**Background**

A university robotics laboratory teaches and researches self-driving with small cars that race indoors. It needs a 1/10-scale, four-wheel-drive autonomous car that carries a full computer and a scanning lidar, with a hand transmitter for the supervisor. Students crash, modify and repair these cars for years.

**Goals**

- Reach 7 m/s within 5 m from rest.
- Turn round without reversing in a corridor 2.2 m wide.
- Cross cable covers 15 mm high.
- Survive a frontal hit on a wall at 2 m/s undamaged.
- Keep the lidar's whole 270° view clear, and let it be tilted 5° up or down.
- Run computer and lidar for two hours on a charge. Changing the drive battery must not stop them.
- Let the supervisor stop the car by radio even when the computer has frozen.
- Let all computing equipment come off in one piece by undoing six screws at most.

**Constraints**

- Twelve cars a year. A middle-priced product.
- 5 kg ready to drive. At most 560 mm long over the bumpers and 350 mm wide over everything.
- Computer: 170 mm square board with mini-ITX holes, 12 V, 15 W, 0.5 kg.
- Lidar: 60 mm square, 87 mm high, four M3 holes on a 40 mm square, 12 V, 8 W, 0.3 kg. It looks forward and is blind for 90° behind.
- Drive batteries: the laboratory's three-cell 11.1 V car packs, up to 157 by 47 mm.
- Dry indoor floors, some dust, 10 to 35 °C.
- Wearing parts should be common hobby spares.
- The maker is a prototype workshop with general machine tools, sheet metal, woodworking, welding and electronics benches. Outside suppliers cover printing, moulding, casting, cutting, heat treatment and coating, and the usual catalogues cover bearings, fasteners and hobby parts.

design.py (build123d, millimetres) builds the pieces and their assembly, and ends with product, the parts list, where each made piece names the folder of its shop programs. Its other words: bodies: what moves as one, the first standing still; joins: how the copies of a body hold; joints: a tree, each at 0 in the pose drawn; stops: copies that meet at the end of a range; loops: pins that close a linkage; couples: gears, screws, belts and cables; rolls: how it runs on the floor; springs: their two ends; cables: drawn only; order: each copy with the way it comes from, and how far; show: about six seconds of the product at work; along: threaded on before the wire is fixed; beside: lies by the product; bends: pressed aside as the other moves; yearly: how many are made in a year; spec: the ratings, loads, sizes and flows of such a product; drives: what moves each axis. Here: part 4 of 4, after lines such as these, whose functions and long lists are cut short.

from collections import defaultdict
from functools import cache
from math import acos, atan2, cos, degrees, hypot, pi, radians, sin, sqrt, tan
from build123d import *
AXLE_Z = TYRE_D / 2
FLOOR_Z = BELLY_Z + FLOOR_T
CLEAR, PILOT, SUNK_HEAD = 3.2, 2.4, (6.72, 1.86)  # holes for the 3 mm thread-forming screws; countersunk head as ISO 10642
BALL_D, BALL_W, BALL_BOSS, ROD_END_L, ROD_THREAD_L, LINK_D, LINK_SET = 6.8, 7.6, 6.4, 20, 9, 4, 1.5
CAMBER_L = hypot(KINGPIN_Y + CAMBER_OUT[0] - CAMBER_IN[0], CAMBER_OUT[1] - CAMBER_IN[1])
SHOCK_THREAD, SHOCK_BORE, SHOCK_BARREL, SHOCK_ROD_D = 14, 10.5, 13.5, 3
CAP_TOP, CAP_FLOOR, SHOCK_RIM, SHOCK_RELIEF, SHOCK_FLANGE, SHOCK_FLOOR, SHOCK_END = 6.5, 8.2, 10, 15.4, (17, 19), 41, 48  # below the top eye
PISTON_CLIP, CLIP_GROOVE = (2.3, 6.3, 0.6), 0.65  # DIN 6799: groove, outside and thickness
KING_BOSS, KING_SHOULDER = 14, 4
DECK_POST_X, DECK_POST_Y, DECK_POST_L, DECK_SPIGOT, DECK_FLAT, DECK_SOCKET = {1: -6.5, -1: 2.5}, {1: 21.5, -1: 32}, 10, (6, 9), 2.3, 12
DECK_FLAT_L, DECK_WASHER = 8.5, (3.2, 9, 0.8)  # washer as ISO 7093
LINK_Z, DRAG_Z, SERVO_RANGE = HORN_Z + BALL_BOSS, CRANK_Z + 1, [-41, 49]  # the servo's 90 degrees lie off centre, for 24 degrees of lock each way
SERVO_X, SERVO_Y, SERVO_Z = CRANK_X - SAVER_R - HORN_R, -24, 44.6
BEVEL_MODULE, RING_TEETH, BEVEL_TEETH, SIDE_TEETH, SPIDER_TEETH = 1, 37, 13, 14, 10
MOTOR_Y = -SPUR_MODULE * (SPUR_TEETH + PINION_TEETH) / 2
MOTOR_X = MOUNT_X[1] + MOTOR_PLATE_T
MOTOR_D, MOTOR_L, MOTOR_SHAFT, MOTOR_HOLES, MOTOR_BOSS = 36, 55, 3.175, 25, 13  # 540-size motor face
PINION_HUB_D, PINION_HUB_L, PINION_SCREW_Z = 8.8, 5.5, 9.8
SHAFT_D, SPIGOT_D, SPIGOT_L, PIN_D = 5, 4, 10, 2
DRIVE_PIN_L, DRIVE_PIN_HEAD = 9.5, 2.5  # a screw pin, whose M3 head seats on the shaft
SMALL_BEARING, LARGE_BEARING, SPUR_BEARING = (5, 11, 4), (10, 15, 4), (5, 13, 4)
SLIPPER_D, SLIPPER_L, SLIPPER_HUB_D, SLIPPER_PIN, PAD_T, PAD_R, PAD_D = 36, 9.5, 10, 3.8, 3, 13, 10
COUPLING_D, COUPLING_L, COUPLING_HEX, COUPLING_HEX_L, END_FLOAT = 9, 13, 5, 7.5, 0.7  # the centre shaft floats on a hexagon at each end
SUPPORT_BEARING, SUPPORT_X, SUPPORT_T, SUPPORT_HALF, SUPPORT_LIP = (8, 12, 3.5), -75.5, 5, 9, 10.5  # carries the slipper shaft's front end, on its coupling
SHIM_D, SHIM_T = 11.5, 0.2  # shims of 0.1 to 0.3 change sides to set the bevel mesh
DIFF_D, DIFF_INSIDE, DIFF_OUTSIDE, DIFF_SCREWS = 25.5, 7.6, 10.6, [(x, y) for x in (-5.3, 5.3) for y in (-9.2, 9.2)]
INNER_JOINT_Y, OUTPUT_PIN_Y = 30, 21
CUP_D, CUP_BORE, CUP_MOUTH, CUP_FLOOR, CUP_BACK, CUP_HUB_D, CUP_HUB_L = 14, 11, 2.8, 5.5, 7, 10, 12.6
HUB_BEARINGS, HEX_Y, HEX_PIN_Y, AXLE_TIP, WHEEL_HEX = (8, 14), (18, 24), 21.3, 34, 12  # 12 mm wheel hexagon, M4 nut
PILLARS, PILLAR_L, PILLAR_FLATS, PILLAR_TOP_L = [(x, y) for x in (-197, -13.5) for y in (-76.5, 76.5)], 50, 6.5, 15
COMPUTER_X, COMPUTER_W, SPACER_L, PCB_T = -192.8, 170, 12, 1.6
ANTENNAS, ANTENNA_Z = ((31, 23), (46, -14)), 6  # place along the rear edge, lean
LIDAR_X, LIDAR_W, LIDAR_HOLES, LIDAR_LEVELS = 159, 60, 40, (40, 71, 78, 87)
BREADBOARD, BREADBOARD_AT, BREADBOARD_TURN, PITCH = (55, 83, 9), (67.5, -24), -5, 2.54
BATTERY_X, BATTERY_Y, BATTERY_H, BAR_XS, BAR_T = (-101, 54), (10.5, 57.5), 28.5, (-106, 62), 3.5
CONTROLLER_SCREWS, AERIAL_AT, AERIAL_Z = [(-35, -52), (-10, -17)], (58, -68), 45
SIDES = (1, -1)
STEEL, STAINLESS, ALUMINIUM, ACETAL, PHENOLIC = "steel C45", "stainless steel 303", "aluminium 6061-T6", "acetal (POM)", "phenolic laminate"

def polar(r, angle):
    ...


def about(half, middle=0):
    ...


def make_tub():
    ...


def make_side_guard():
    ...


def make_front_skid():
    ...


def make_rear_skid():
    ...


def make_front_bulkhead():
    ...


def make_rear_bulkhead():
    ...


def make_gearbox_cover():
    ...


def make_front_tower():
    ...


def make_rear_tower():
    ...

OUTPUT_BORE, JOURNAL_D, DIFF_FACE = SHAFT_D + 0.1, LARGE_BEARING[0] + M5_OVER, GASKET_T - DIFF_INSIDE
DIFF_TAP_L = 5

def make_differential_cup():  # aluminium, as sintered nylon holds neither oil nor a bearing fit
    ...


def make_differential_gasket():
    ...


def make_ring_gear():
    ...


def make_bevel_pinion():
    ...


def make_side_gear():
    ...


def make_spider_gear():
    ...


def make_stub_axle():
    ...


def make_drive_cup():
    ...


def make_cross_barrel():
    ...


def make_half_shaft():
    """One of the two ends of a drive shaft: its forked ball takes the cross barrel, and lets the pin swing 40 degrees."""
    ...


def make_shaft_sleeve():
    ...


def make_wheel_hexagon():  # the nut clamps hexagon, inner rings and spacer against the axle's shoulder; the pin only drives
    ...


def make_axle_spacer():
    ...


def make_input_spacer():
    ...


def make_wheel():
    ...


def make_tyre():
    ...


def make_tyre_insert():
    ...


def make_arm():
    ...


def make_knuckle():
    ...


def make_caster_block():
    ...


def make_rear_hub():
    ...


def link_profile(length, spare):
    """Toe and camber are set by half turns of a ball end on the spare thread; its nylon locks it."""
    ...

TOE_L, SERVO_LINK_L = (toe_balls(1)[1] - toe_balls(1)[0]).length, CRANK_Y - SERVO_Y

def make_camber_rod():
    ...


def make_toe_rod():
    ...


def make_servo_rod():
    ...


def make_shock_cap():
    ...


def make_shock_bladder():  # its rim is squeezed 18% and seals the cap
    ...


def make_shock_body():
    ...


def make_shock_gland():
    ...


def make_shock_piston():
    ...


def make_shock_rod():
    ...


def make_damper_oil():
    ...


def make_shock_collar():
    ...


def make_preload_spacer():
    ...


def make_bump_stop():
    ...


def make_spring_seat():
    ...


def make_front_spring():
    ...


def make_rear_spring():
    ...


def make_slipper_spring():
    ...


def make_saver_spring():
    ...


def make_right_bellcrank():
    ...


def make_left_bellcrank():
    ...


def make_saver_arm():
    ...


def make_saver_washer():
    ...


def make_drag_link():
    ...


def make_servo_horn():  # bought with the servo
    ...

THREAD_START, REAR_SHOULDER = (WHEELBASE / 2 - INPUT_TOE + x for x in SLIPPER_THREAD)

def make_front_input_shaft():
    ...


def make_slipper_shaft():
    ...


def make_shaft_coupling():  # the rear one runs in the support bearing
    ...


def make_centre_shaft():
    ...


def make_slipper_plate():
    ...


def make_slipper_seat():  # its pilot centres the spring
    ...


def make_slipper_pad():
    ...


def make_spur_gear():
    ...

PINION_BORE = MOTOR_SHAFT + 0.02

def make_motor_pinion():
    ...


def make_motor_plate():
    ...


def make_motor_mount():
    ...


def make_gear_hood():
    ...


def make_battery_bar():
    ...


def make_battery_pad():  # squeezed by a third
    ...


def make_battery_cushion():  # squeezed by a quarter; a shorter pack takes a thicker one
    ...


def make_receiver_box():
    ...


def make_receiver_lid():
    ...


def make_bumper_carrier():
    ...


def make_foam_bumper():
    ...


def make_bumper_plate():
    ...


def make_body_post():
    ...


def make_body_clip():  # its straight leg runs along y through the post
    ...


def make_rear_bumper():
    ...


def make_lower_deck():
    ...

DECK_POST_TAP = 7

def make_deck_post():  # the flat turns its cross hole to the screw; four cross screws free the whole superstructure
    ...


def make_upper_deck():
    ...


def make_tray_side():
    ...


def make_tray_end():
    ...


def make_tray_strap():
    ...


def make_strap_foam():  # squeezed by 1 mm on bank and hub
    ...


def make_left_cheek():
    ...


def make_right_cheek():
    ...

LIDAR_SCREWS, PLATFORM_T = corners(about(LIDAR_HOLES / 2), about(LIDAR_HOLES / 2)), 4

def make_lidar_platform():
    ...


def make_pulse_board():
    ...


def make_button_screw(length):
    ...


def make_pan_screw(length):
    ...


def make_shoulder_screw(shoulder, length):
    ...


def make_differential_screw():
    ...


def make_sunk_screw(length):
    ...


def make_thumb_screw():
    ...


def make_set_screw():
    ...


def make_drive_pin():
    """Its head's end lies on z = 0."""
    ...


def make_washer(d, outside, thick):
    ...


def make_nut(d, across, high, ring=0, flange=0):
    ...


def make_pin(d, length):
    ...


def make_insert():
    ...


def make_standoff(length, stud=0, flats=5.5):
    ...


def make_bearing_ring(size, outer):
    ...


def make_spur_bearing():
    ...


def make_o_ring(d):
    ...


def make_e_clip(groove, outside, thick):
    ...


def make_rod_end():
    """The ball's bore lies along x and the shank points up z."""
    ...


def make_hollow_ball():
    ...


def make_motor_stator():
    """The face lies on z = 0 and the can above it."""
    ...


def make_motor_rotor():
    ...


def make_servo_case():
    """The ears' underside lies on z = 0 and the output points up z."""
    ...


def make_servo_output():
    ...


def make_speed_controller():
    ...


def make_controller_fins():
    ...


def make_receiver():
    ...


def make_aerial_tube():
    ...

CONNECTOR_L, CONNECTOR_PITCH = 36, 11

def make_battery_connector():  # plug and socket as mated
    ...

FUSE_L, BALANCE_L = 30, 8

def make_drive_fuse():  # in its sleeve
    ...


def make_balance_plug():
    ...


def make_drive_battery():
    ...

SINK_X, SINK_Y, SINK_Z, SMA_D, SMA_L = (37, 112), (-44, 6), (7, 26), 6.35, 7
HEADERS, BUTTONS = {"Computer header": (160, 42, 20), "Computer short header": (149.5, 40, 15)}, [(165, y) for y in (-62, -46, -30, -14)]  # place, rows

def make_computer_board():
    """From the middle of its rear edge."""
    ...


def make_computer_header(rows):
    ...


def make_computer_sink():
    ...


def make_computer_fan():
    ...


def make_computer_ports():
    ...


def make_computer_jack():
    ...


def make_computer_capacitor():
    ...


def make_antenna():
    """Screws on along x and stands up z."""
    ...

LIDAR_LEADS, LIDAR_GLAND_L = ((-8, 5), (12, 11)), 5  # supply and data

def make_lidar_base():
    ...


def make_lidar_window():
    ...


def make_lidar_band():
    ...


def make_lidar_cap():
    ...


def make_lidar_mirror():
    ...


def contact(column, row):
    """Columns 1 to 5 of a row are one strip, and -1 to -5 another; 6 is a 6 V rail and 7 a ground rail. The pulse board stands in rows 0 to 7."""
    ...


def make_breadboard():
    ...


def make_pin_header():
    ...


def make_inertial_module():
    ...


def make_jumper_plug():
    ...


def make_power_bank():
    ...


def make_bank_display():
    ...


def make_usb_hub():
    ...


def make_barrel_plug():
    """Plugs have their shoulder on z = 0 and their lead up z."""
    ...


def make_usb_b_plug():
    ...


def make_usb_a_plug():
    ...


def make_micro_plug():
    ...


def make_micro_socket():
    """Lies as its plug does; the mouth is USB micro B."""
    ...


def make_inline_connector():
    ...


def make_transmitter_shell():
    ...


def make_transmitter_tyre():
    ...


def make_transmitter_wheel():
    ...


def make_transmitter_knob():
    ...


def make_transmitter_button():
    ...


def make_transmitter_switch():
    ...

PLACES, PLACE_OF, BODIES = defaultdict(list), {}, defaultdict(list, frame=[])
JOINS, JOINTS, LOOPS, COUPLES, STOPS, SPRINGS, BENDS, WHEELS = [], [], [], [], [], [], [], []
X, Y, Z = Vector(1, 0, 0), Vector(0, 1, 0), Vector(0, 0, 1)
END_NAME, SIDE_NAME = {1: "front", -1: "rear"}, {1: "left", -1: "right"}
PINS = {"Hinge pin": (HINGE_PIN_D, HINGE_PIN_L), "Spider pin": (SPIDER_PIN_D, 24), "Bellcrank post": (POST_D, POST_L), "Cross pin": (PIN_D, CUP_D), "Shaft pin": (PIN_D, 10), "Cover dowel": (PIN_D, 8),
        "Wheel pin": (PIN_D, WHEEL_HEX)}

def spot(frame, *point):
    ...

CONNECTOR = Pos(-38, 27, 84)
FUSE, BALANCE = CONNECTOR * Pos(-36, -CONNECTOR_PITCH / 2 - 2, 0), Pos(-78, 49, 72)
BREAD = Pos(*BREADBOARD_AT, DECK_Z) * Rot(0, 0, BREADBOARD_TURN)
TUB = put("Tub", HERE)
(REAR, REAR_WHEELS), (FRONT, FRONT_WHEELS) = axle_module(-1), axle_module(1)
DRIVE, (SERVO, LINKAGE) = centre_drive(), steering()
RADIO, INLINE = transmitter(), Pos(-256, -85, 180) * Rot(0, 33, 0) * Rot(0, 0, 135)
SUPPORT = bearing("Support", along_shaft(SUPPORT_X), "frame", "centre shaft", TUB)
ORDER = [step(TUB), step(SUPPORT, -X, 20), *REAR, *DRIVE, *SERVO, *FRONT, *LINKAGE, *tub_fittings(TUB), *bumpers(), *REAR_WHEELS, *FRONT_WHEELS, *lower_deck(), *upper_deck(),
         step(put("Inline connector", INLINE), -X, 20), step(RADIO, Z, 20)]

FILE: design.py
def cable(d, colour, *guide):
    """A lead that leaves the first point toward the second, rounds each corner, and ends at the last."""
    guide = [Vector(p) for p in guide]
    runs = list(zip(guide, guide[1:]))
    points = [guide[0], *[(a + b) / 2 for a, b in runs[1:-1]], guide[-1]]
    return {"d": d, "finish": f"{colour} plastic", "through": [["frame", p, (b - a).normalized()] for p, (a, b) in zip(points, runs)]}


def tail(copy, length, lead, x=0):
    """Where a lead leaves a plug, and a point straight out from there."""
    return [spot(PLACE_OF[copy], x, 0, z) for z in (length, length + lead)]


def ribbon(colours, plug, *guide):
    """Three jumper wires side by side, from their plug."""
    return [cable(1.2, colour, *[Vector(p) + X * 1.2 * k for p in (*tail(plug, 14, 7), *guide)]) for k, colour in enumerate(colours, -1)]


def jumper(colour, a, b):
    """A wire that arches from one contact of the breadboard to another."""
    a, b = (spot(BREAD, *contact(*p), BREADBOARD[2]) for p in (a, b))
    rise = Z * (4 + (b - a).length / 4)
    return cable(1, colour, a, a + rise, b + rise, b)


def spare_coil(x, z, r, y, lead, corners_count):
    """Spare cable wound about a crosswise axis, starting at its bottom."""
    return [(x + a, y + lead * k / 6, z + b) for k in range(corners_count) for a, b in [polar(r, -90 - 60 * k)]]


CONTROLLER_TOP, MOTOR_TERMINAL, LIDAR_BACK = FLOOR_Z + 23, (MOTOR_X + MOTOR_L - 5, AXLE_Z + 21), LIDAR_X - LIDAR_W / 2 - LIDAR_GLAND_L
BATTERY_TOP, LEAD_X = FLOOR_Z + BATTERY_H, BATTERY_X[0] + 2.5
PHASES = [("#b9b4a2", -41, 78, -4.5), ("#c9a21c", -35, 76, 0), ("#2a66b8", -28, 74, 4.5)]  # each lead's sleeve, its x and z, and its motor terminal
# Rails:
#   11.1 V, 70 A for seconds: drive battery > 80 A fuse > connector > speed controller in 12 AWG silicone wire > the motor's three phases (white, yellow, blue) in 14 AWG
#     the controller cuts off before a cell runs low; the pack is charged outside the car, through its balance plug
#   6 V, 3 A: speed controller > soldered pair of 20 AWG > servo; only the servo's pulse crosses the breadboard
#   6 V, 0.1 A: speed controller > its signal lead > the breadboard's rails > receiver, and > pulse board's regulator > inertial module
#   12 V, 4 A: power bank > computer (1.5 A), and > inline connector > lidar (1 A)
#   5 V, 1 A: computer > USB hub > pulse board, through a diode, when the drive is off; the lidar's data reach the hub by USB
# The pulse board sends the pulses for servo and speed controller, and reads the receiver. It lives as long as the drive does, whatever the computer does.
# Stop: the controller's button and the battery's connector cut the drive. The firmware, which is no part of this design, must let the transmitter
# override the computer, and give neutral pulses within 0.5 s of the last command.
CABLES = [
    cable(4, "red", (LEAD_X - 0.5, FUSE.position.Y, BATTERY_TOP), (LEAD_X - 0.5, FUSE.position.Y, 84), spot(FUSE, -FUSE_L / 2, 0, 0)),
    cable(4, "red", spot(FUSE, FUSE_L / 2, 2, 0), spot(CONNECTOR, -CONNECTOR_L / 2, -CONNECTOR_PITCH / 2, 0)),
    cable(4, "black", (LEAD_X, 24.5, BATTERY_TOP), (LEAD_X, 24.5, 68), (LEAD_X, 32.5, 84), spot(CONNECTOR, -CONNECTOR_L / 2, CONNECTOR_PITCH / 2, 0)),
    *[cable(1.2, colour, (LEAD_X, BALANCE.position.Y + y, BATTERY_TOP), (LEAD_X, BALANCE.position.Y + y, 72), spot(BALANCE, 0, y, 0))
      for colour, y in (("black", -2.1), ("#2a66b8", -0.7), ("#c9a21c", 0.7), ("red", 2.1))],
    *[cable(4, colour, *[spot(CONNECTOR, x, s * CONNECTOR_PITCH / 2, 0) for x in (CONNECTOR_L / 2, 30 + 2.5 * s)], (-9 + 2.5 * s, -12, 84), (-9 + 2.5 * s, -12, CONTROLLER_TOP)) for colour, s in (("red", -1), ("black", 1))],
    *[cable(1.8, colour, (-4.6, -40 + k, CONTROLLER_TOP), (-4.6, -40 + k, 66 + k), (30, -63, 66 + k), (SERVO_X + 5, -63, 65 + k), (SERVO_X + 5, SERVO_Y - 30.3, 65 + k)) for colour, k in (("red", 0), ("black", 2))],  # servo supply
    *[cable(3.5, "black", (x + 2, -57, CONTROLLER_TOP), (x, -60, z), (x, -19, z), (x, 13, z), (x, 13, z + 40),
            (MOTOR_TERMINAL[0], MOTOR_Y + y, z + 40), (MOTOR_TERMINAL[0], MOTOR_Y + y, MOTOR_TERMINAL[1])) for _, x, z, y in PHASES],
    *[cable(5.5, colour, (x, -45, z), (x, -28, z), (x, -11, z)) for colour, x, z, _ in PHASES],  # sleeves of the bullet connectors
    cable(1, "black", (23, -49.3, FLOOR_Z + 15.6), (23, -49.3, 70), *[(AERIAL_AT[0] + x, AERIAL_AT[1], z) for x, z in ((-10, 70), (-10, 50), (-10, AERIAL_Z - 5.5), (0, AERIAL_Z - 5.5), (0, 50), (0, 115))]),  # aerial
    *ribbon(("white", "#a3232b", "black"), "Jumper plug-1", (54, -52, 166), (54, -82, 153), (42, -100, 133), (26, -88, 100), (2, -68, 82), (-6, -49, 72), (-6, -49, CONTROLLER_TOP)),
    *ribbon(("#5a2c1c", "#d8401c", "#ee7a1e"), "Jumper plug-2", (56, -78, 165), (46, -101, 137), (25, -90, 88), (30, -66, 88), (26, -52, 76), (26, -52, FLOOR_Z + 15.6)),
    *ribbon(("white", "#a3232b", "black"), "Jumper plug-3", (85, -54, 172), (84, -74, 169), (68, -100, 157), (63, -92, 112), (35, -72, 88), (38, -68, 62), (52, -62, 62), (52, SERVO_Y - 30.3, 62)),
    *ribbon(("#1c9a62", "#2a50c0", "#7a3fb8"), "Jumper plug-4", (82, -72, 166), (96, -98, 158), (90, -100, 126), (68, -90, 102), (44, -66, 96), (20, -52, 86), (20, -52, FLOOR_Z + 15.6)),
    # on the breadboard; each plug has signal, 6 V and ground in three rows, from the pulse board outward; the servo's takes only its signal
    *[jumper("red", a, b) for a, b in (((-5, -4), (-6, -1)), ((5, 1), (6, 1)), ((-3, -15), (-6, -15)), ((5, -15), (6, -12)), ((-6, -11), (6, -11)))],  # 6 V
    *[jumper("black", a, b) for a, b in (((-5, -5), (-7, -5)), ((-4, -16), (-7, -16)), ((5, -16), (7, -16)), ((-7, -13), (7, -13)), ((5, 0), (7, 0)))],  # ground
    *[jumper("white", a, b) for a, b in (((5, 4), (-2, -3)), ((5, 5), (5, -3)), ((-5, 5), (-5, -14)), ((-4, 3), (1, -14)))],  # throttle, servo, and the receiver's two channels
    jumper("red", (-5, 7), (-5, -11)), jumper("black", (-5, -10), (-7, -10)), jumper("white", (-5, 4), (-5, -8)), jumper("white", (-5, 2), (-5, -7)),  # inertial module: 5 V, ground, SCL, SDA
    # lidar supply: a taped splice, a yellow and black pair with its inline connector, and the lidar's own lead
    cable(2, "#e3c832", *tail("Barrel plug-2", 34, 10), (-186, -64, 235), (-208, -75, 237), *tail("Inline connector-1", 22, 26, -2.5)[::-1]),
    cable(2, "black", *tail("Barrel plug-2", 34, 10), (-186, -61, 236), (-210, -70, 244), *tail("Inline connector-1", 22, 30, 2.5)[::-1]),
    cable(5, "#138a6c", (-166, -58, 226), (-174, -60, 229), (-186, -63, 237), (-199, -68, 237)),
    cable(4.5, "black", *tail("Inline connector-1", -24, -20), (-306, -96, 112), (-326, -90, 86), (-342, -60, 68), (-328, -32, 86), *spare_coil(-268, 124, 44, -46, 9, 13)[2:], (-304, -22, 104), (-284, -4, 138),
          (-225, -8, 139), (-190, -10, 139), (-40, -10, 139), (-10, -6, 139), (25, 0, 155), (88, -10, 175), (110, -8, 177), (LIDAR_BACK, -8, 177)),
    # lidar data
    cable(4.5, "black", *tail("USB A plug-2", 28, 25), (-272, -50, 190), (-294, -60, 145), (-286, -72, 106), (-240, -74, 104), (-214, -70, 150), (-232, -64, 184), (-274, -58, 166), (-296, -56, 120), (-258, -56, 100),
          (-228, -56, 139), (-190, -54, 139), (-40, -54, 139), (-8, -46, 139), (32, -22, 148), (68, 2, 163), (98, 12, 183), (LIDAR_BACK, 12, 183)),
    # computer supply, with its taped spare length
    cable(3.5, "black", *tail("Barrel plug-3", 34, 12), (-186, 46, 240), (-194, 8, 258), (-198, -36, 262), (-224, -50, 254), (-266, -54, 238), (-290, -38, 206), (-300, -5, 172), (-285, 50, 150), *tail("Barrel plug-1", 34, 25)[::-1]),
    cable(8, "#2a2a2c", (-232, -51, 251), (-250, -52, 244), (-266, -51, 234), (-278, -46, 222)),
    # hub to computer, and hub to pulse board
    cable(4.5, "black", *tail("USB B plug-1", 36, 24), (-214, -126, 195), (-238, -117, 170), (-270, -114, 134), (-292, -112, 104), (-308, -88, 86), (-308, -62, 102), (-290, -66, 132), (-264, -50, 150),
          *tail("USB A plug-1", 28, 18)[::-1]),
    cable(3, "black", *tail("USB A plug-3", 28, 30), (-275, -5, 196), (-268, 60, 180), (-235, 104, 172), (-70, 108, 165), (-27, 121, 160), (2, 152, 160), (42, 142, 160), (72, 92, 158), *tail("Micro plug-1", 25, 20)[::-1]),
]

if __name__ == "__main__":
    assembly = Compound(children=[
        *[at * make_tub() for at in PLACES["Tub"]],  # Tub
        *[at * make_bearing_ring(SUPPORT_BEARING, True) for at in PLACES["Support bearing outer ring"]],  # Support bearing outer ring
        *[at * make_bearing_ring(SUPPORT_BEARING, False) for at in PLACES["Support bearing inner ring"]],  # Support bearing inner ring
        *[at * make_rear_bulkhead() for at in PLACES["Rear bulkhead"]],  # Rear bulkhead
        *[at * make_slipper_shaft() for at in PLACES["Slipper shaft"]],  # Slipper shaft
        *[at * make_bevel_pinion() for at in PLACES["Bevel pinion"]],  # Bevel pinion
        *[at * make_input_spacer() for at in PLACES["Input spacer"]],  # Input spacer
        *[at * make_shaft_coupling() for at in PLACES["Shaft coupling"]],  # Shaft coupling
        *[at * make_pin(*PINS["Cover dowel"]) for at in PLACES["Cover dowel"]],  # Cover dowel
        *[at * make_washer(LARGE_BEARING[0] + 0.1, SHIM_D, SHIM_T) for at in PLACES["Mesh shim"]],  # Mesh shim
        *[at * make_bearing_ring(SMALL_BEARING, True) for at in PLACES["Small bearing outer ring"]],  # Small bearing outer ring
        *[at * make_bearing_ring(SMALL_BEARING, False) for at in PLACES["Small bearing inner ring"]],  # Small bearing inner ring
        *[at * make_differential_cup() for at in PLACES["Differential cup"]],  # Differential cup
        *[at * make_ring_gear() for at in PLACES["Ring gear"]],  # Ring gear
        *[at * make_side_gear() for at in PLACES["Side gear"]],  # Side gear
        *[at * make_spider_gear() for at in PLACES["Spider gear"]],  # Spider gear
        *[at * make_pin(*PINS["Spider pin"]) for at in PLACES["Spider pin"]],  # Spider pin
        *[at * make_o_ring(SHAFT_D) for at in PLACES["Output seal"]],  # Output seal
        *[at * make_differential_gasket() for at in PLACES["Differential gasket"]],  # Differential gasket
        *[at * make_differential_screw() for at in PLACES["Differential screw"]],  # Differential screw
        *[at * make_bearing_ring(LARGE_BEARING, True) for at in PLACES["Large bearing outer ring"]],  # Large bearing outer ring
        *[at * make_bearing_ring(LARGE_BEARING, False) for at in PLACES["Large bearing inner ring"]],  # Large bearing inner ring
        *[at * make_pin(*PINS["Hinge pin"]) for at in PLACES["Hinge pin"]],  # Hinge pin
        *[at * make_arm() for at in PLACES["Arm"]],  # Arm
        *[at * make_drive_cup() for at in PLACES["Drive cup"]],  # Drive cup
        *[at * make_drive_pin() for at in PLACES["Drive pin"]],  # Drive pin
        *[at * make_half_shaft() for at in PLACES["Half shaft"]],  # Half shaft
        *[at * make_pin(*PINS["Shaft pin"]) for at in PLACES["Shaft pin"]],  # Shaft pin
        *[at * make_shaft_sleeve() for at in PLACES["Shaft sleeve"]],  # Shaft sleeve
        *[at * make_cross_barrel() for at in PLACES["Cross barrel"]],  # Cross barrel
        *[at * make_pin(*PINS["Cross pin"]) for at in PLACES["Cross pin"]],  # Cross pin
        *[at * make_stub_axle() for at in PLACES["Stub axle"]],  # Stub axle
        *[at * make_axle_spacer() for at in PLACES["Axle spacer"]],  # Axle spacer
        *[at * make_wheel_hexagon() for at in PLACES["Wheel hexagon"]],  # Wheel hexagon
        *[at * make_pin(*PINS["Wheel pin"]) for at in PLACES["Wheel pin"]],  # Wheel pin
        *[at * make_rear_hub() for at in PLACES["Rear hub"]],  # Rear hub
        *[at * make_camber_rod() for at in PLACES["Camber rod"]],  # Camber rod
        *[at * make_rod_end() for at in PLACES["Rod end"]],  # Rod end
        *[at * make_hollow_ball() for at in PLACES["Hollow ball"]],  # Hollow ball
        *[at * make_button_screw(14) for at in PLACES["Screw 3x14"]],  # Screw 3x14
        *[at * make_button_screw(30) for at in PLACES["Screw pin"]],  # Screw pin
        *[at * make_shock_body() for at in PLACES["Shock body"]],  # Shock body
        *[at * make_shock_cap() for at in PLACES["Shock cap"]],  # Shock cap
        *[at * make_shock_bladder() for at in PLACES["Shock bladder"]],  # Shock bladder
        *[at * make_shock_collar() for at in PLACES["Shock collar"]],  # Shock collar
        *[at * make_shock_gland() for at in PLACES["Shock gland"]],  # Shock gland
        *[at * make_o_ring(SHOCK_ROD_D) for at in PLACES["Rod seal"]],  # Rod seal
        *[at * make_shock_rod() for at in PLACES["Shock rod"]],  # Shock rod
        *[at * make_shock_piston() for at in PLACES["Shock piston"]],  # Shock piston
        *[at * make_e_clip(*PISTON_CLIP) for at in PLACES["Piston clip"]],  # Piston clip
        *[at * make_damper_oil() for at in PLACES["Damper oil"]],  # Damper oil
        *[at * make_preload_spacer() for at in PLACES["Preload spacer"]],  # Preload spacer
        *[at * make_bump_stop() for at in PLACES["Bump stop"]],  # Bump stop
        *[at * make_spring_seat() for at in PLACES["Spring seat"]],  # Spring seat
        *[at * make_rear_spring() for at in PLACES["Rear spring"]],  # Rear spring
        *[at * make_shoulder_screw(8, 8) for at in PLACES["Shock screw"]],  # Shock screw
        *[at * make_wheel() for at in PLACES["Wheel"]],  # Wheel
        *[at * make_tyre() for at in PLACES["Tyre"]],  # Tyre
        *[at * make_tyre_insert() for at in PLACES["Tyre insert"]],  # Tyre insert
        *[at * make_nut(4, 7, 3.8, 1.7, 10) for at in PLACES["Wheel nut"]],  # Wheel nut
        *[at * make_rear_tower() for at in PLACES["Rear tower"]],  # Rear tower
        *[at * make_gearbox_cover() for at in PLACES["Gearbox cover"]],  # Gearbox cover
        *[at * make_button_screw(16) for at in PLACES["Screw 3x16"]],  # Screw 3x16
        *[at * make_button_screw(12) for at in PLACES["Screw 3x12"]],  # Screw 3x12
        *[at * make_button_screw(10) for at in PLACES["Screw 3x10"]],  # Screw 3x10
        *[at * make_front_bulkhead() for at in PLACES["Front bulkhead"]],  # Front bulkhead
        *[at * make_front_input_shaft() for at in PLACES["Front input shaft"]],  # Front input shaft
        *[at * make_knuckle() for at in PLACES["Knuckle"]],  # Knuckle
        *[at * make_caster_block() for at in PLACES["Caster block"]],  # Caster block
        *[at * make_shoulder_screw(KING_SHOULDER, 6) for at in PLACES["Pivot screw"]],  # Pivot screw
        *[at * make_front_spring() for at in PLACES["Front spring"]],  # Front spring
        *[at * make_front_tower() for at in PLACES["Front tower"]],  # Front tower
        *[at * make_slipper_plate() for at in PLACES["Slipper plate"]],  # Slipper plate
        *[at * make_spur_gear() for at in PLACES["Spur gear"]],  # Spur gear
        *[at * make_slipper_pad() for at in PLACES["Slipper pad"]],  # Slipper pad
        *[at * make_spur_bearing() for at in PLACES["Spur bearing"]],  # Spur bearing
        *[at * make_centre_shaft() for at in PLACES["Centre shaft"]],  # Centre shaft
        *[at * make_motor_stator() for at in PLACES["Motor stator"]],  # Motor stator
        *[at * make_motor_rotor() for at in PLACES["Motor rotor"]],  # Motor rotor
        *[at * make_motor_pinion() for at in PLACES["Motor pinion"]],  # Motor pinion
        *[at * make_motor_plate() for at in PLACES["Motor plate"]],  # Motor plate
        *[at * make_button_screw(8) for at in PLACES["Button screw M3x8"]],  # Button screw M3x8
        *[at * make_set_screw() for at in PLACES["Set screw"]],  # Set screw
        *[at * make_motor_mount() for at in PLACES["Motor mount"]],  # Motor mount
        *[at * make_slipper_seat() for at in PLACES["Slipper seat"]],  # Slipper seat
        *[at * make_slipper_spring() for at in PLACES["Slipper spring"]],  # Slipper spring
        *[at * make_nut(5, 8, 4.7, 1.5) for at in PLACES["Slipper nut"]],  # Slipper nut
        *[at * make_rear_skid() for at in PLACES["Rear skid"]],  # Rear skid
        *[at * make_sunk_screw(10) for at in PLACES["Sunk screw 3x10"]],  # Sunk screw 3x10
        *[at * make_gear_hood() for at in PLACES["Gear hood"]],  # Gear hood
        *[at * make_button_screw(8) for at in PLACES["Screw 3x8"]],  # Screw 3x8
        *[at * make_servo_case() for at in PLACES["Servo case"]],  # Servo case
        *[at * make_servo_output() for at in PLACES["Servo output"]],  # Servo output
        *[at * make_pin(*PINS["Bellcrank post"]) for at in PLACES["Bellcrank post"]],  # Bellcrank post
        *[at * make_saver_arm() for at in PLACES["Saver arm"]],  # Saver arm
        *[at * make_left_bellcrank() for at in PLACES["Left bellcrank"]],  # Left bellcrank
        *[at * make_saver_spring() for at in PLACES["Saver spring"]],  # Saver spring
        *[at * make_saver_washer() for at in PLACES["Saver washer"]],  # Saver washer
        *[at * make_e_clip(6, 12, 0.7) for at in PLACES["Saver clip"]],  # Saver clip
        *[at * make_drag_link() for at in PLACES["Drag link"]],  # Drag link
        *[at * make_right_bellcrank() for at in PLACES["Right bellcrank"]],  # Right bellcrank
        *[at * make_servo_rod() for at in PLACES["Servo rod"]],  # Servo rod
        *[at * make_servo_horn() for at in PLACES["Servo horn"]],  # Servo horn
        *[at * make_button_screw(6) for at in PLACES["Button screw M3x6"]],  # Button screw M3x6
        *[at * make_toe_rod() for at in PLACES["Toe rod"]],  # Toe rod
        *[at * make_front_skid() for at in PLACES["Front skid"]],  # Front skid
        *[at * make_transmitter_shell() for at in PLACES["Transmitter shell"]],  # Transmitter shell
        *[at * make_transmitter_switch() for at in PLACES["Transmitter switch"]],  # Transmitter switch
        *[at * make_transmitter_tyre() for at in PLACES["Transmitter tyre"]],  # Transmitter tyre
        *[at * make_transmitter_wheel() for at in PLACES["Transmitter wheel"]],  # Transmitter wheel
        *[at * make_transmitter_knob() for at in PLACES["Transmitter knob"]],  # Transmitter knob
        *[at * make_transmitter_button() for at in PLACES["Transmitter button"]],  # Transmitter button
        *[at * make_receiver_box() for at in PLACES["Receiver box"]],  # Receiver box
        *[at * make_receiver() for at in PLACES["Receiver"]],  # Receiver
        *[at * make_aerial_tube() for at in PLACES["Aerial tube"]],  # Aerial tube
        *[at * make_insert() for at in PLACES["Insert"]],  # Insert
        *[at * make_battery_bar() for at in PLACES["Battery bar"]],  # Battery bar
        *[at * make_battery_pad() for at in PLACES["Battery pad"]],  # Battery pad
        *[at * make_speed_controller() for at in PLACES["Speed controller"]],  # Speed controller
        *[at * make_controller_fins() for at in PLACES["Controller fins"]],  # Controller fins
        *[at * make_sunk_screw(6) for at in PLACES["Sunk screw M3x6"]],  # Sunk screw M3x6
        *[at * make_receiver_lid() for at in PLACES["Receiver lid"]],  # Receiver lid
        *[at * make_drive_battery() for at in PLACES["Drive battery"]],  # Drive battery
        *[at * make_thumb_screw() for at in PLACES["Thumb screw"]],  # Thumb screw
        *[at * make_battery_connector() for at in PLACES["Battery connector"]],  # Battery connector
        *[at * make_drive_fuse() for at in PLACES["Drive fuse"]],  # Drive fuse
        *[at * make_balance_plug() for at in PLACES["Balance plug"]],  # Balance plug
        *[at * make_battery_cushion() for at in PLACES["Battery cushion"]],  # Battery cushion
        *[at * make_side_guard() for at in PLACES["Side guard"]],  # Side guard
        *[at * make_rear_bumper() for at in PLACES["Rear bumper"]],  # Rear bumper
        *[at * make_bumper_carrier() for at in PLACES["Bumper carrier"]],  # Bumper carrier
        *[at * make_foam_bumper() for at in PLACES["Foam bumper"]],  # Foam bumper
        *[at * make_bumper_plate() for at in PLACES["Bumper plate"]],  # Bumper plate
        *[at * make_body_post() for at in PLACES["Body post"]],  # Body post
        *[at * make_body_clip() for at in PLACES["Body clip"]],  # Body clip
        *[at * make_lower_deck() for at in PLACES["Lower deck"]],  # Lower deck
        *[at * make_standoff(PILLAR_L, 0, PILLAR_FLATS) for at in PLACES["Pillar"]],  # Pillar
        *[at * make_standoff(SPACER_L) for at in PLACES["Computer spacer"]],  # Computer spacer
        *[at * make_pan_screw(12) for at in PLACES["Pan screw M3x12"]],  # Pan screw M3x12
        *[at * make_pan_screw(10) for at in PLACES["Pan screw M3x10"]],  # Pan screw M3x10
        *[at * make_deck_post() for at in PLACES["Deck post"]],  # Deck post
        *[at * make_washer(*DECK_WASHER) for at in PLACES["Deck washer"]],  # Deck washer
        *[at * make_left_cheek() for at in PLACES["Left cheek"]],  # Left cheek
        *[at * make_right_cheek() for at in PLACES["Right cheek"]],  # Right cheek
        *[at * make_pan_screw(14) for at in PLACES["Pan screw M3x14"]],  # Pan screw M3x14
        *[at * make_nut(3, 5.5, 2.4, 1.6) for at in PLACES["Lock nut"]],  # Lock nut
        *[at * make_computer_board() for at in PLACES["Computer board"]],  # Computer board
        *[at * make_computer_header(HEADERS["Computer header"][2]) for at in PLACES["Computer header"]],  # Computer header
        *[at * make_computer_header(HEADERS["Computer short header"][2]) for at in PLACES["Computer short header"]],  # Computer short header
        *[at * make_computer_sink() for at in PLACES["Computer sink"]],  # Computer sink
        *[at * make_computer_ports() for at in PLACES["Computer ports"]],  # Computer ports
        *[at * make_computer_jack() for at in PLACES["Computer jack"]],  # Computer jack
        *[at * make_computer_fan() for at in PLACES["Computer fan"]],  # Computer fan
        *[at * make_computer_capacitor() for at in PLACES["Computer capacitor"]],  # Computer capacitor
        *[at * make_antenna() for at in PLACES["Antenna"]],  # Antenna
        *[at * make_pan_screw(6) for at in PLACES["Pan screw M3x6"]],  # Pan screw M3x6
        *[at * make_lidar_base() for at in PLACES["Lidar base"]],  # Lidar base
        *[at * make_lidar_window() for at in PLACES["Lidar window"]],  # Lidar window
        *[at * make_lidar_band() for at in PLACES["Lidar band"]],  # Lidar band
        *[at * make_lidar_cap() for at in PLACES["Lidar cap"]],  # Lidar cap

        *[at * make_lidar_mirror() for at in PLACES["Lidar mirror"]],  # Lidar mirror
        *[at * make_lidar_platform() for at in PLACES["Lidar platform"]],  # Lidar platform
        *[at * make_pan_screw(8) for at in PLACES["Pan screw M3x8"]],  # Pan screw M3x8
        *[at * make_pan_screw(12) for at in PLACES["Pedestal screw"]],  # Pedestal screw
        *[at * make_breadboard() for at in PLACES["Breadboard"]],  # Breadboard
        *[at * make_pulse_board() for at in PLACES["Pulse board"]],  # Pulse board
        *[at * make_pin_header() for at in PLACES["Pin header"]],  # Pin header
        *[at * make_inertial_module() for at in PLACES["Inertial module"]],  # Inertial module
        *[at * make_jumper_plug() for at in PLACES["Jumper plug"]],  # Jumper plug
        *[at * make_usb_a_plug() for at in PLACES["USB A plug"]],  # USB A plug
        *[at * make_barrel_plug() for at in PLACES["Barrel plug"]],  # Barrel plug
        *[at * make_micro_socket() for at in PLACES["Micro socket"]],  # Micro socket
        *[at * make_micro_plug() for at in PLACES["Micro plug"]],  # Micro plug
        *[at * make_upper_deck() for at in PLACES["Upper deck"]],  # Upper deck
        *[at * make_tray_end() for at in PLACES["Tray end"]],  # Tray end
        *[at * make_tray_side() for at in PLACES["Tray side"]],  # Tray side
        *[at * make_power_bank() for at in PLACES["Power bank"]],  # Power bank
        *[at * make_bank_display() for at in PLACES["Bank display"]],  # Bank display
        *[at * make_usb_hub() for at in PLACES["USB hub"]],  # USB hub
        *[at * make_usb_b_plug() for at in PLACES["USB B plug"]],  # USB B plug
        *[at * make_tray_strap() for at in PLACES["Tray strap"]],  # Tray strap
        *[at * make_strap_foam() for at in PLACES["Strap foam"]],  # Strap foam
        *[at * make_standoff(PILLAR_TOP_L, 6) for at in PLACES["Pillar top"]],  # Pillar top
        *[at * make_inline_connector() for at in PLACES["Inline connector"]],  # Inline connector
    ])


def thread(male, d, pitch, start, end):
    return {"male": male, "d": d, "pitch": pitch, "from": start, "to": end}


def made(name, material, finish, *threads):
    return name, {"folder": name.lower().replace(" ", "_"), "material": material, "finish": finish, **({"threads": threads} if threads else {})}


def unit(name, sold_as, material, finish, grams, *threads, **more):
    return name, {"bought": sold_as, "material": material, "finish": finish, "grams": grams, **({"threads": threads} if threads else {}), **more}


def standard(name, size, finish="zinc steel"):
    return name, {"bought": size, "finish": finish}


def forming(name, sold_as, length, start=0, finish="blackened steel"):
    """A screw that forms its own thread in nylon."""
    return unit(name, sold_as, "steel", finish, round(0.09 + 0.054 * length, 2), thread(True, 3, -0.5, (0, 0, -start), (0, 0, -length)))


def standoff(name, length, stud, material, finish, grams, flats=5.5):
    ends = [thread(False, 3, 0.5, (0, 0, length), (0, 0, length - 6)), thread(bool(stud), 3, 0.5, (0, 0, 0), (0, 0, -stud or 6))]
    return unit(name, f"hexagon standoff M3 x {length}{f' + {stud}' * bool(stud)}, {flats} across flats, {material}", material, finish, grams, *ends)


def pin_thread(z, across, side=X):
    return thread(False, 3, 0.5, *[tuple(side * r + Z * z) for r in (across / 2, across / 2 - DRIVE_PIN_HEAD)])


def rod_threads(length, spare):
    *_, (_, start), _, (_, tip) = link_profile(length, spare)
    return [thread(True, 3, 0.5, (0, 0, s * tip), (0, 0, s * start)) for s in SIDES]


BLACK, BLUE, DARK = "black plastic", "#1f3fbf anodised aluminium", "#18181a anodised aluminium"
MOTOR, SERVO_UNIT, LIDAR_UNIT = "brushless inrunner motor 36 x 55, 3500 rpm/V, 11.1 V 65 A", "hobby servo standard 55 g, metal gears, 1 N m, 6 V", "scanning lidar UTM-30LX with its mirror motor, 270 deg, 30 m, 12 V 8 W"
COMPUTER, RADIO_UNIT = "Jetson TX2 developer kit, 12 V 15 W, with heat sink and fan", "pistol-grip transmitter 2.4 GHz with four AA cells"
CONTROLLER, BANK, BALL_LINK = "brushless speed controller 3S 11.1 V 200 A with 6 V servo supply, switch, low-voltage and thermal cut-off", "power bank 12 V 4 A, 74 Wh, with protection and thermistor", "ball link M3, nylon eye with 6.8 hollow ball"
PIECES = dict([
    made("Tub", "PA12", "#5d5f61 plastic"),
    *[made(name, "PA12", BLACK) for name in (
        "Side guard", "Front skid", "Rear skid", "Front bulkhead", "Rear bulkhead", "Gearbox cover", "Front tower", "Rear tower", "Preload spacer",
        "Arm", "Knuckle", "Caster block", "Rear hub", "Shock collar", "Spring seat", "Right bellcrank", "Left bellcrank", "Saver arm", "Drag link", "Motor mount", "Gear hood", "Battery bar",
        "Receiver box", "Receiver lid", "Bumper carrier", "Bumper plate", "Body post", "Rear bumper")],
    made("Shock cap", ALUMINIUM, DARK, thread(False, SHOCK_THREAD, 1, (0, 0, -SHOCK_FLANGE[0]), (0, 0, -SHOCK_RIM))), made("Bump stop", "rubber NBR", "black rubber"),
    made("Differential cup", ALUMINIUM, "aluminium", *[thread(False, 2, 0.4, (*p, DIFF_FACE), (*p, DIFF_FACE + DIFF_TAP_L)) for p in DIFF_SCREWS]), made("Differential gasket", "card", "grey paper"),
    made("Half shaft", STEEL, "blackened steel"), made("Shaft sleeve", STEEL, "blackened steel"), *[made(name, "foam", "#2b2b2d foam") for name in ("Battery pad", "Battery cushion", "Strap foam")],
    *[made(name, STEEL, "blackened steel") for name in ("Axle spacer", "Input spacer", "Saver washer")], made("Wheel hexagon", ALUMINIUM, "aluminium"),
    made("Shaft coupling", STEEL, "blackened steel", pin_thread(SPIGOT_L / 2, COUPLING_D)),
    made("Deck post", ALUMINIUM, "aluminium", thread(False, 3, 0.5, (0, 0, DECK_POST_L), (0, 0, DECK_POST_L - DECK_POST_TAP)),
         thread(False, 3, 0.5, *[(x, 0, -DECK_SPIGOT[1] / 2) for x in (DECK_FLAT, -DECK_SPIGOT[0] / 2)])),
    made("Wheel", "PA12", "#35b52a plastic"), made("Tyre insert", "foam", "grey foam"), made("Foam bumper", "foam", "#2b2b2d foam"),
    made("Stub axle", STEEL, "blackened steel", thread(True, 4, 0.7, (0, 0, AXLE_TIP), (0, 0, HEX_Y[1] + 1.5))),
    made("Drive cup", STEEL, "blackened steel", pin_thread(INNER_JOINT_Y - OUTPUT_PIN_Y, CUP_HUB_D, Y)), made("Cross barrel", STEEL, "blackened steel"),
    *[made(name, STAINLESS, "stainless steel", *rod_threads(*sizes)) for name, *sizes in (("Camber rod", CAMBER_L, LINK_SET), ("Toe rod", TOE_L, LINK_SET), ("Servo rod", SERVO_LINK_L, 0))],
    made("Shock body", ALUMINIUM, DARK, thread(True, SHOCK_THREAD, 1, (0, 0, -SHOCK_RIM), (0, 0, -SHOCK_RELIEF))),
    made("Shock gland", ALUMINIUM, "aluminium"), made("Shock piston", ACETAL, "white plastic"),
    made("Shock rod", STAINLESS, "stainless steel", thread(True, 3, 0.5, (0, 0, 0), (0, 0, ROD_THREAD_L))),
    made("Front spring", "spring steel", "white paint"), made("Rear spring", "spring steel", "white paint"), made("Slipper spring", "spring steel", "blackened steel"), made("Saver spring", "spring steel", "blackened steel"),
    made("Front input shaft", STEEL, "blackened steel"), made("Slipper shaft", STEEL, "blackened steel", thread(True, 5, 0.8, (0, 0, REAR_SHOULDER), (0, 0, THREAD_START))),
    made("Centre shaft", ALUMINIUM, BLUE), made("Slipper plate", STEEL, "blackened steel", pin_thread(SLIPPER_PIN, SLIPPER_HUB_D)), made("Slipper seat", STEEL, "blackened steel"), made("Slipper pad", PHENOLIC, "#6b4a2b plastic"),
    made("Spur gear", ACETAL, BLACK), made("Motor pinion", STEEL, "blackened steel", thread(False, 3, 0.5, (PINION_HUB_D / 2, 0, PINION_SCREW_Z), (PINION_BORE / 2, 0, PINION_SCREW_Z))),
    made("Motor plate", ALUMINIUM, BLUE),
    *[made(name, "MDF", "#c9a27a MDF") for name in ("Lower deck", "Upper deck", "Tray side", "Tray end")],
    *[made(name, "PETG", "#dcd9cc plastic") for name in ("Left cheek", "Right cheek", "Lidar platform")],
    made("Pulse board", "FR4", "green"),
    *[forming(f"Screw 3x{length}", f"thread-forming button head screw 3 x {length}", length) for length in (8, 10, 12, 14, 16)],
    forming("Pedestal screw", "thread-forming pan head screw 3 x 12", 12, finish="zinc steel"), forming("Sunk screw 3x10", "thread-forming countersunk screw 3 x 10", 10, start=SUNK_HEAD[1]),
    forming("Screw pin", "suspension screw pin 3 x 30", 30, start=23), forming("Pivot screw", "thread-forming shoulder screw 4 x 4, thread 3 x 6", 6), forming("Shock screw", "thread-forming shoulder screw 4 x 8, thread 3 x 8", 8),
    # screws that go into metal on the chassis are set with thread locker; those in nylon lock themselves
    standard("Differential screw", "ISO4762 M2x6", "blackened steel"), standard("Sunk screw M3x6", "ISO10642 M3x6", "blackened steel"),
    unit("Thumb screw", "knurled thumb screw DIN 653 M3 x 8", "steel", "zinc steel", 2.6, thread(True, 3, 0.5, (0, 0, 0), (0, 0, -8))),
    *[standard(f"Button screw M3x{length}", f"ISO7380 M3x{length}", "blackened steel") for length in (6, 8)], *[standard(f"Pan screw M3x{length}", f"ISO7045 M3x{length}") for length in (6, 8, 10, 12, 14)],
    standard("Set screw", "ISO4026 M3x3"), standard("Lock nut", "ISO10511 M3"), standard("Slipper nut", "ISO7040 M5"), standard("Insert", "INSERT M3x4", "brass"),
    unit("Wheel nut", "flanged nylon-insert wheel nut M4", "steel", "zinc steel", 1.3, thread(False, 4, 0.7, (0, 0, 0), (0, 0, 5.5))),
    unit("Drive pin", "hardened screw pin M3 with 2 mm pin, 9.5 long, hexagon socket", "steel", "blackened steel", 0.27, thread(True, 3, 0.5, (0, 0, 0), (0, 0, -DRIVE_PIN_HEAD))),
    unit("Mesh shim", "shim ring 10 x 11.5 x 0.2", "steel", "steel", 0.04), unit("Deck washer", "large washer ISO 7093 M3", "steel", "zinc steel", 0.35), unit("Body clip", "body clip, 1.3 spring wire", "spring steel", "blackened steel", 0.7, flexible=True),
    # rubber mouldings are hobby spares, as their moulds don't pay at this number
    unit("Tyre", "1/10 rally tyre 102 x 44 for bead seats of 56 and 76", "rubber NR", "black rubber", 70), unit("Shock bladder", "rubber diaphragm for a 1/10 damper of 10.5 bore", "rubber NBR", "black rubber", 0.4),
    unit("Damper oil", "silicone damper oil 350 cSt, 2 ml", "silicone", "clear", 1.9),
    standard("Piston clip", "DIN6799 2.3"), standard("Saver clip", "DIN6799 6"), standard("Output seal", "ORING 5x1.5", "black rubber"), standard("Rod seal", "ORING 3x1.5", "black rubber"),
    *[unit(name, f"hardened dowel pin {d} m6 x {length}, steel, ISO 8734", "steel", "steel", round(0.0062 * d * d * length, 2)) for name, (d, length) in PINS.items()],
    *[unit(f"{size} bearing {ring} ring", sold_as, "bearing steel", "steel", grams) for size, sold_as, rings in (("Small", "ball bearing MR115-2RS 5 x 11 x 4", (1, 0.5)), ("Large", "ball bearing 6700-2RS 10 x 15 x 4", (1.2, 0.7)),
                                                                                                               ("Support", "ball bearing MR128-2RS 8 x 12 x 3.5", (0.6, 0.4)))
      for ring, grams in zip(("outer", "inner"), rings)],
    unit("Spur bearing", "ball bearing 695-ZZ 5 x 13 x 4", "bearing steel", "steel", 2.3),
    # the nylon eye grips its rod's thread, which keeps toe and camber as set
    unit("Rod end", BALL_LINK, "PA6", BLACK, 0.6, thread(False, 3, 0.5, (0, 0, ROD_END_L), (0, 0, ROD_END_L - ROD_THREAD_L - 1))), unit("Hollow ball", BALL_LINK, "steel", "steel", 1),
    # the bevel gears are spares of a 1/10 hobby differential, and the cup is made to suit them
    unit("Ring gear", "1/10 car differential ring gear module 1, 37 teeth, with lid and 10 mm journal, hardened", "steel", "blackened steel", 30),
    unit("Bevel pinion", "1/10 car bevel pinion module 1, 13 teeth, 5 mm D bore, hardened", "steel", "blackened steel", 3.5),
    unit("Side gear", "1/10 car differential side gear module 1, 14 teeth, with cross-drilled 5 mm shaft, hardened", "steel", "blackened steel", 5.5),
    unit("Spider gear", "1/10 car differential spider gear module 1, 10 teeth, hardened", "steel", "blackened steel", 1.5),
    unit("Motor stator", MOTOR, "aluminium", "#10153a anodised aluminium", 205, *[thread(False, 3, 0.5, (0, y, 0), (0, y, 6)) for y in about(MOTOR_HOLES / 2)]), unit("Motor rotor", MOTOR, "steel", "steel", 55),
    unit("Servo case", SERVO_UNIT, "PA6", "#1c2260 plastic", 54), unit("Servo output", SERVO_UNIT, "brass", "brass", 1, thread(False, 3, 0.5, (0, 0, 15.4), (0, 0, 10.4))),
    unit("Servo horn", "servo horn 22.5 mm, 25-tooth spline", "PA6-GF30", BLACK, 1.5),
    unit("Speed controller", CONTROLLER, "PC", "#1d3fa8 plastic", 70, *[thread(False, 3, 0.5, (*p, 0), (*p, 6)) for p in CONTROLLER_SCREWS]), unit("Controller fins", CONTROLLER, "aluminium", DARK, 20),
    unit("Receiver", "radio receiver 2.4 GHz, 6 V", "ABS", BLACK, 12), unit("Aerial tube", "receiver aerial tube 3.2 x 75", "PVC", "#1f5fbf plastic", 0.4),
    unit("Drive fuse", "inline fuse 80 A 32 V in its sleeve", "PA6", BLACK, 9), unit("Balance plug", "keyed four-pole balance plug, 2.5 mm pitch", "PA6", "white plastic", 0.5),
    unit("Drive battery", "lithium polymer hobby pack 3S 11.1 V 5000 mAh with balance lead", "ABS", BLACK, 380), unit("Battery connector", "keyed two-pole plug and socket XT90, 90 A", "PA6", "#d9b61c plastic", 15),
    standoff("Pillar top", PILLAR_TOP_L, 6, "brass", "nickel", 3.3),
    standoff("Computer spacer", SPACER_L, 0, "brass", "nickel", 2), standoff("Pillar", PILLAR_L, 0, "nylon", "white plastic", 1.7, PILLAR_FLATS),
    unit("Computer board", COMPUTER, "FR4", BLACK, 280, *[thread(True, SMA_D, 0.706, (-SMA_L, y, ANTENNA_Z), (0, y, ANTENNA_Z)) for y, _ in ANTENNAS]), *[unit(name, COMPUTER, "brass", "gold", round(0.09 * rows, 1)) for name, (*_, rows) in HEADERS.items()],
    unit("Computer sink", COMPUTER, "aluminium", "aluminium", 130), unit("Computer fan", COMPUTER, "PBT", BLACK, 18),
    unit("Computer ports", COMPUTER, "steel", "nickel", 14), unit("Computer jack", COMPUTER, "PBT", BLACK, 2), unit("Computer capacitor", COMPUTER, "aluminium", "aluminium", 1.5),
    unit("Antenna", "dual-band blade antenna, RP-SMA", "ABS", BLACK, 16, thread(False, SMA_D, 0.706, (-1.5, 0, 0), (-SMA_L, 0, 0))),
    unit("Lidar base", LIDAR_UNIT, "aluminium", "black paint", 190, *[thread(False, 3, 0.5, (*p, 0), (*p, 6)) for p in LIDAR_SCREWS]), unit("Lidar window", LIDAR_UNIT, "PC", "#16100f plastic", 25),
    unit("Lidar band", LIDAR_UNIT, "PC", "#e8701c plastic", 20), unit("Lidar cap", LIDAR_UNIT, "PC", BLACK, 25), unit("Lidar mirror", LIDAR_UNIT, "aluminium", "chrome", 15),
    unit("Breadboard", "solderless breadboard, 400 points, self-adhesive", "ABS", "#e4e4e2 plastic", 38), unit("Pin header", "breadboard pin strip, 8 pins at 2.54 mm, long tails", "brass", BLACK, 0.5),
    unit("Inertial module", "inertial sensor module, 5 V", "FR4", "nickel", 4), unit("Jumper plug", "three-pin jumper plug, 2.54 mm pitch", "PA6", BLACK, 0.6),
    unit("Power bank", BANK, "PC", "white plastic", 450), unit("Bank display", BANK, "PC", BLACK, 1), unit("USB hub", "USB hub, 4 ports, 5 V", "ABS", "#26272a plastic", 130),
    unit("Tray strap", "nylon webbing 16 x 1.2, cut to 227", "PA6", BLACK, 4.9),
    unit("Barrel plug", "DC barrel plug 5.5 x 2.5, moulded", "PVC", BLACK, 5), unit("USB A plug", "USB A plug, moulded", "PVC", BLACK, 5), unit("USB B plug", "USB B plug, moulded", "PVC", BLACK, 7),
    unit("Micro socket", "USB micro B socket, surface mount", "steel", "nickel", 0.25), unit("Micro plug", "USB micro B plug, moulded", "PVC", BLACK, 2), unit("Inline connector", "two-pole latching plug and socket, 12 V 9 A", "PA6", "#e6e6e0 plastic", 5),
    unit("Transmitter shell", RADIO_UNIT, "ABS", BLACK, 355), unit("Transmitter switch", RADIO_UNIT, "ABS", "#b3221c plastic", 2), unit("Transmitter tyre", RADIO_UNIT, "foam", "#2b2b2d foam", 3),
    unit("Transmitter wheel", RADIO_UNIT, "ABS", "#4a4a48 chrome", 15), unit("Transmitter knob", RADIO_UNIT, "ABS", BLACK, 1), unit("Transmitter button", RADIO_UNIT, "ABS", "#d8262c plastic", 0.3),
])
LEVEL = {f"{end} {side} arm": 0 for end in END_NAME.values() for side in SIDE_NAME.values()}
CASTER_LIFT = 1.8  # degrees: at full lock the caster tips the inner wheel onto its outer edge, and its arm gives way
SLIP_TORQUE, SERVO_TORQUE, WHEEL_TURN = 0.9, 1.0, 360 * RING_TEETH / BEVEL_TEETH  # N m; degrees of the centre shaft

product = {
    "name": "Autonomous RC car research platform",
    "yearly": 12,
    "pieces": PIECES,
    "bodies": BODIES,
    "joins": JOINS,
    "joints": JOINTS,
    "loops": LOOPS,
    "couples": COUPLES,
    "stops": STOPS,
    "springs": SPRINGS,
    "bends": BENDS,
    "cables": CABLES,
    "rolls": {"along": [1, 0, 0], "wheels": WHEELS, "driven_by": "rear right wheel"},
    # 65 A give 0.177 N m at the motor, and 0.65 behind the spur; the slipper caps the peak
    "drives": [{"joint": "centre shaft", "by": ["Motor stator-1", "Motor rotor-1"], "rated": 0.65, "peak": SLIP_TORQUE, "speed": 56000},
               {"joint": "servo", "by": ["Servo case-1", "Servo output-1"], "rated": 0.35, "peak": SERVO_TORQUE, "speed": 350},
               {"joint": "lidar mirror", "by": ["Lidar base-1", "Lidar mirror-1"], "rated": 0.002, "peak": 0.005, "speed": 14400}],
    "order": ORDER,
    "beside": RADIO,
    "show": [{"move": {**LEVEL, "servo": 0, "centre shaft": WHEEL_TURN, "lidar mirror": 720}, "seconds": 2.4},
             {"move": {**LEVEL, "servo": SERVO_RANGE[1], "front left arm": CASTER_LIFT, "lidar mirror": 1080}, "seconds": 0.8},
             {"move": {**LEVEL, "servo": SERVO_RANGE[0], "front right arm": CASTER_LIFT, "lidar mirror": 1440}, "seconds": 1.2},
             {"move": {**LEVEL, "servo": 0, "lidar mirror": 1800}, "seconds": 0.6},
             {"move": {**LEVEL, "servo": 0, "front right arm": 10}, "seconds": 0.6},
             {"move": {**LEVEL, "servo": 0, "rear right arm": 8}, "seconds": 0.6},
             {"move": {**LEVEL, "servo": 0}, "seconds": 0.4}],
    "spec": {"loads": [{"joint": "centre shaft", "newton_metres": SLIP_TORQUE}, {"joint": "servo", "newton_metres": SERVO_TORQUE}],
             "volts": 12, "grams": 5000},
}
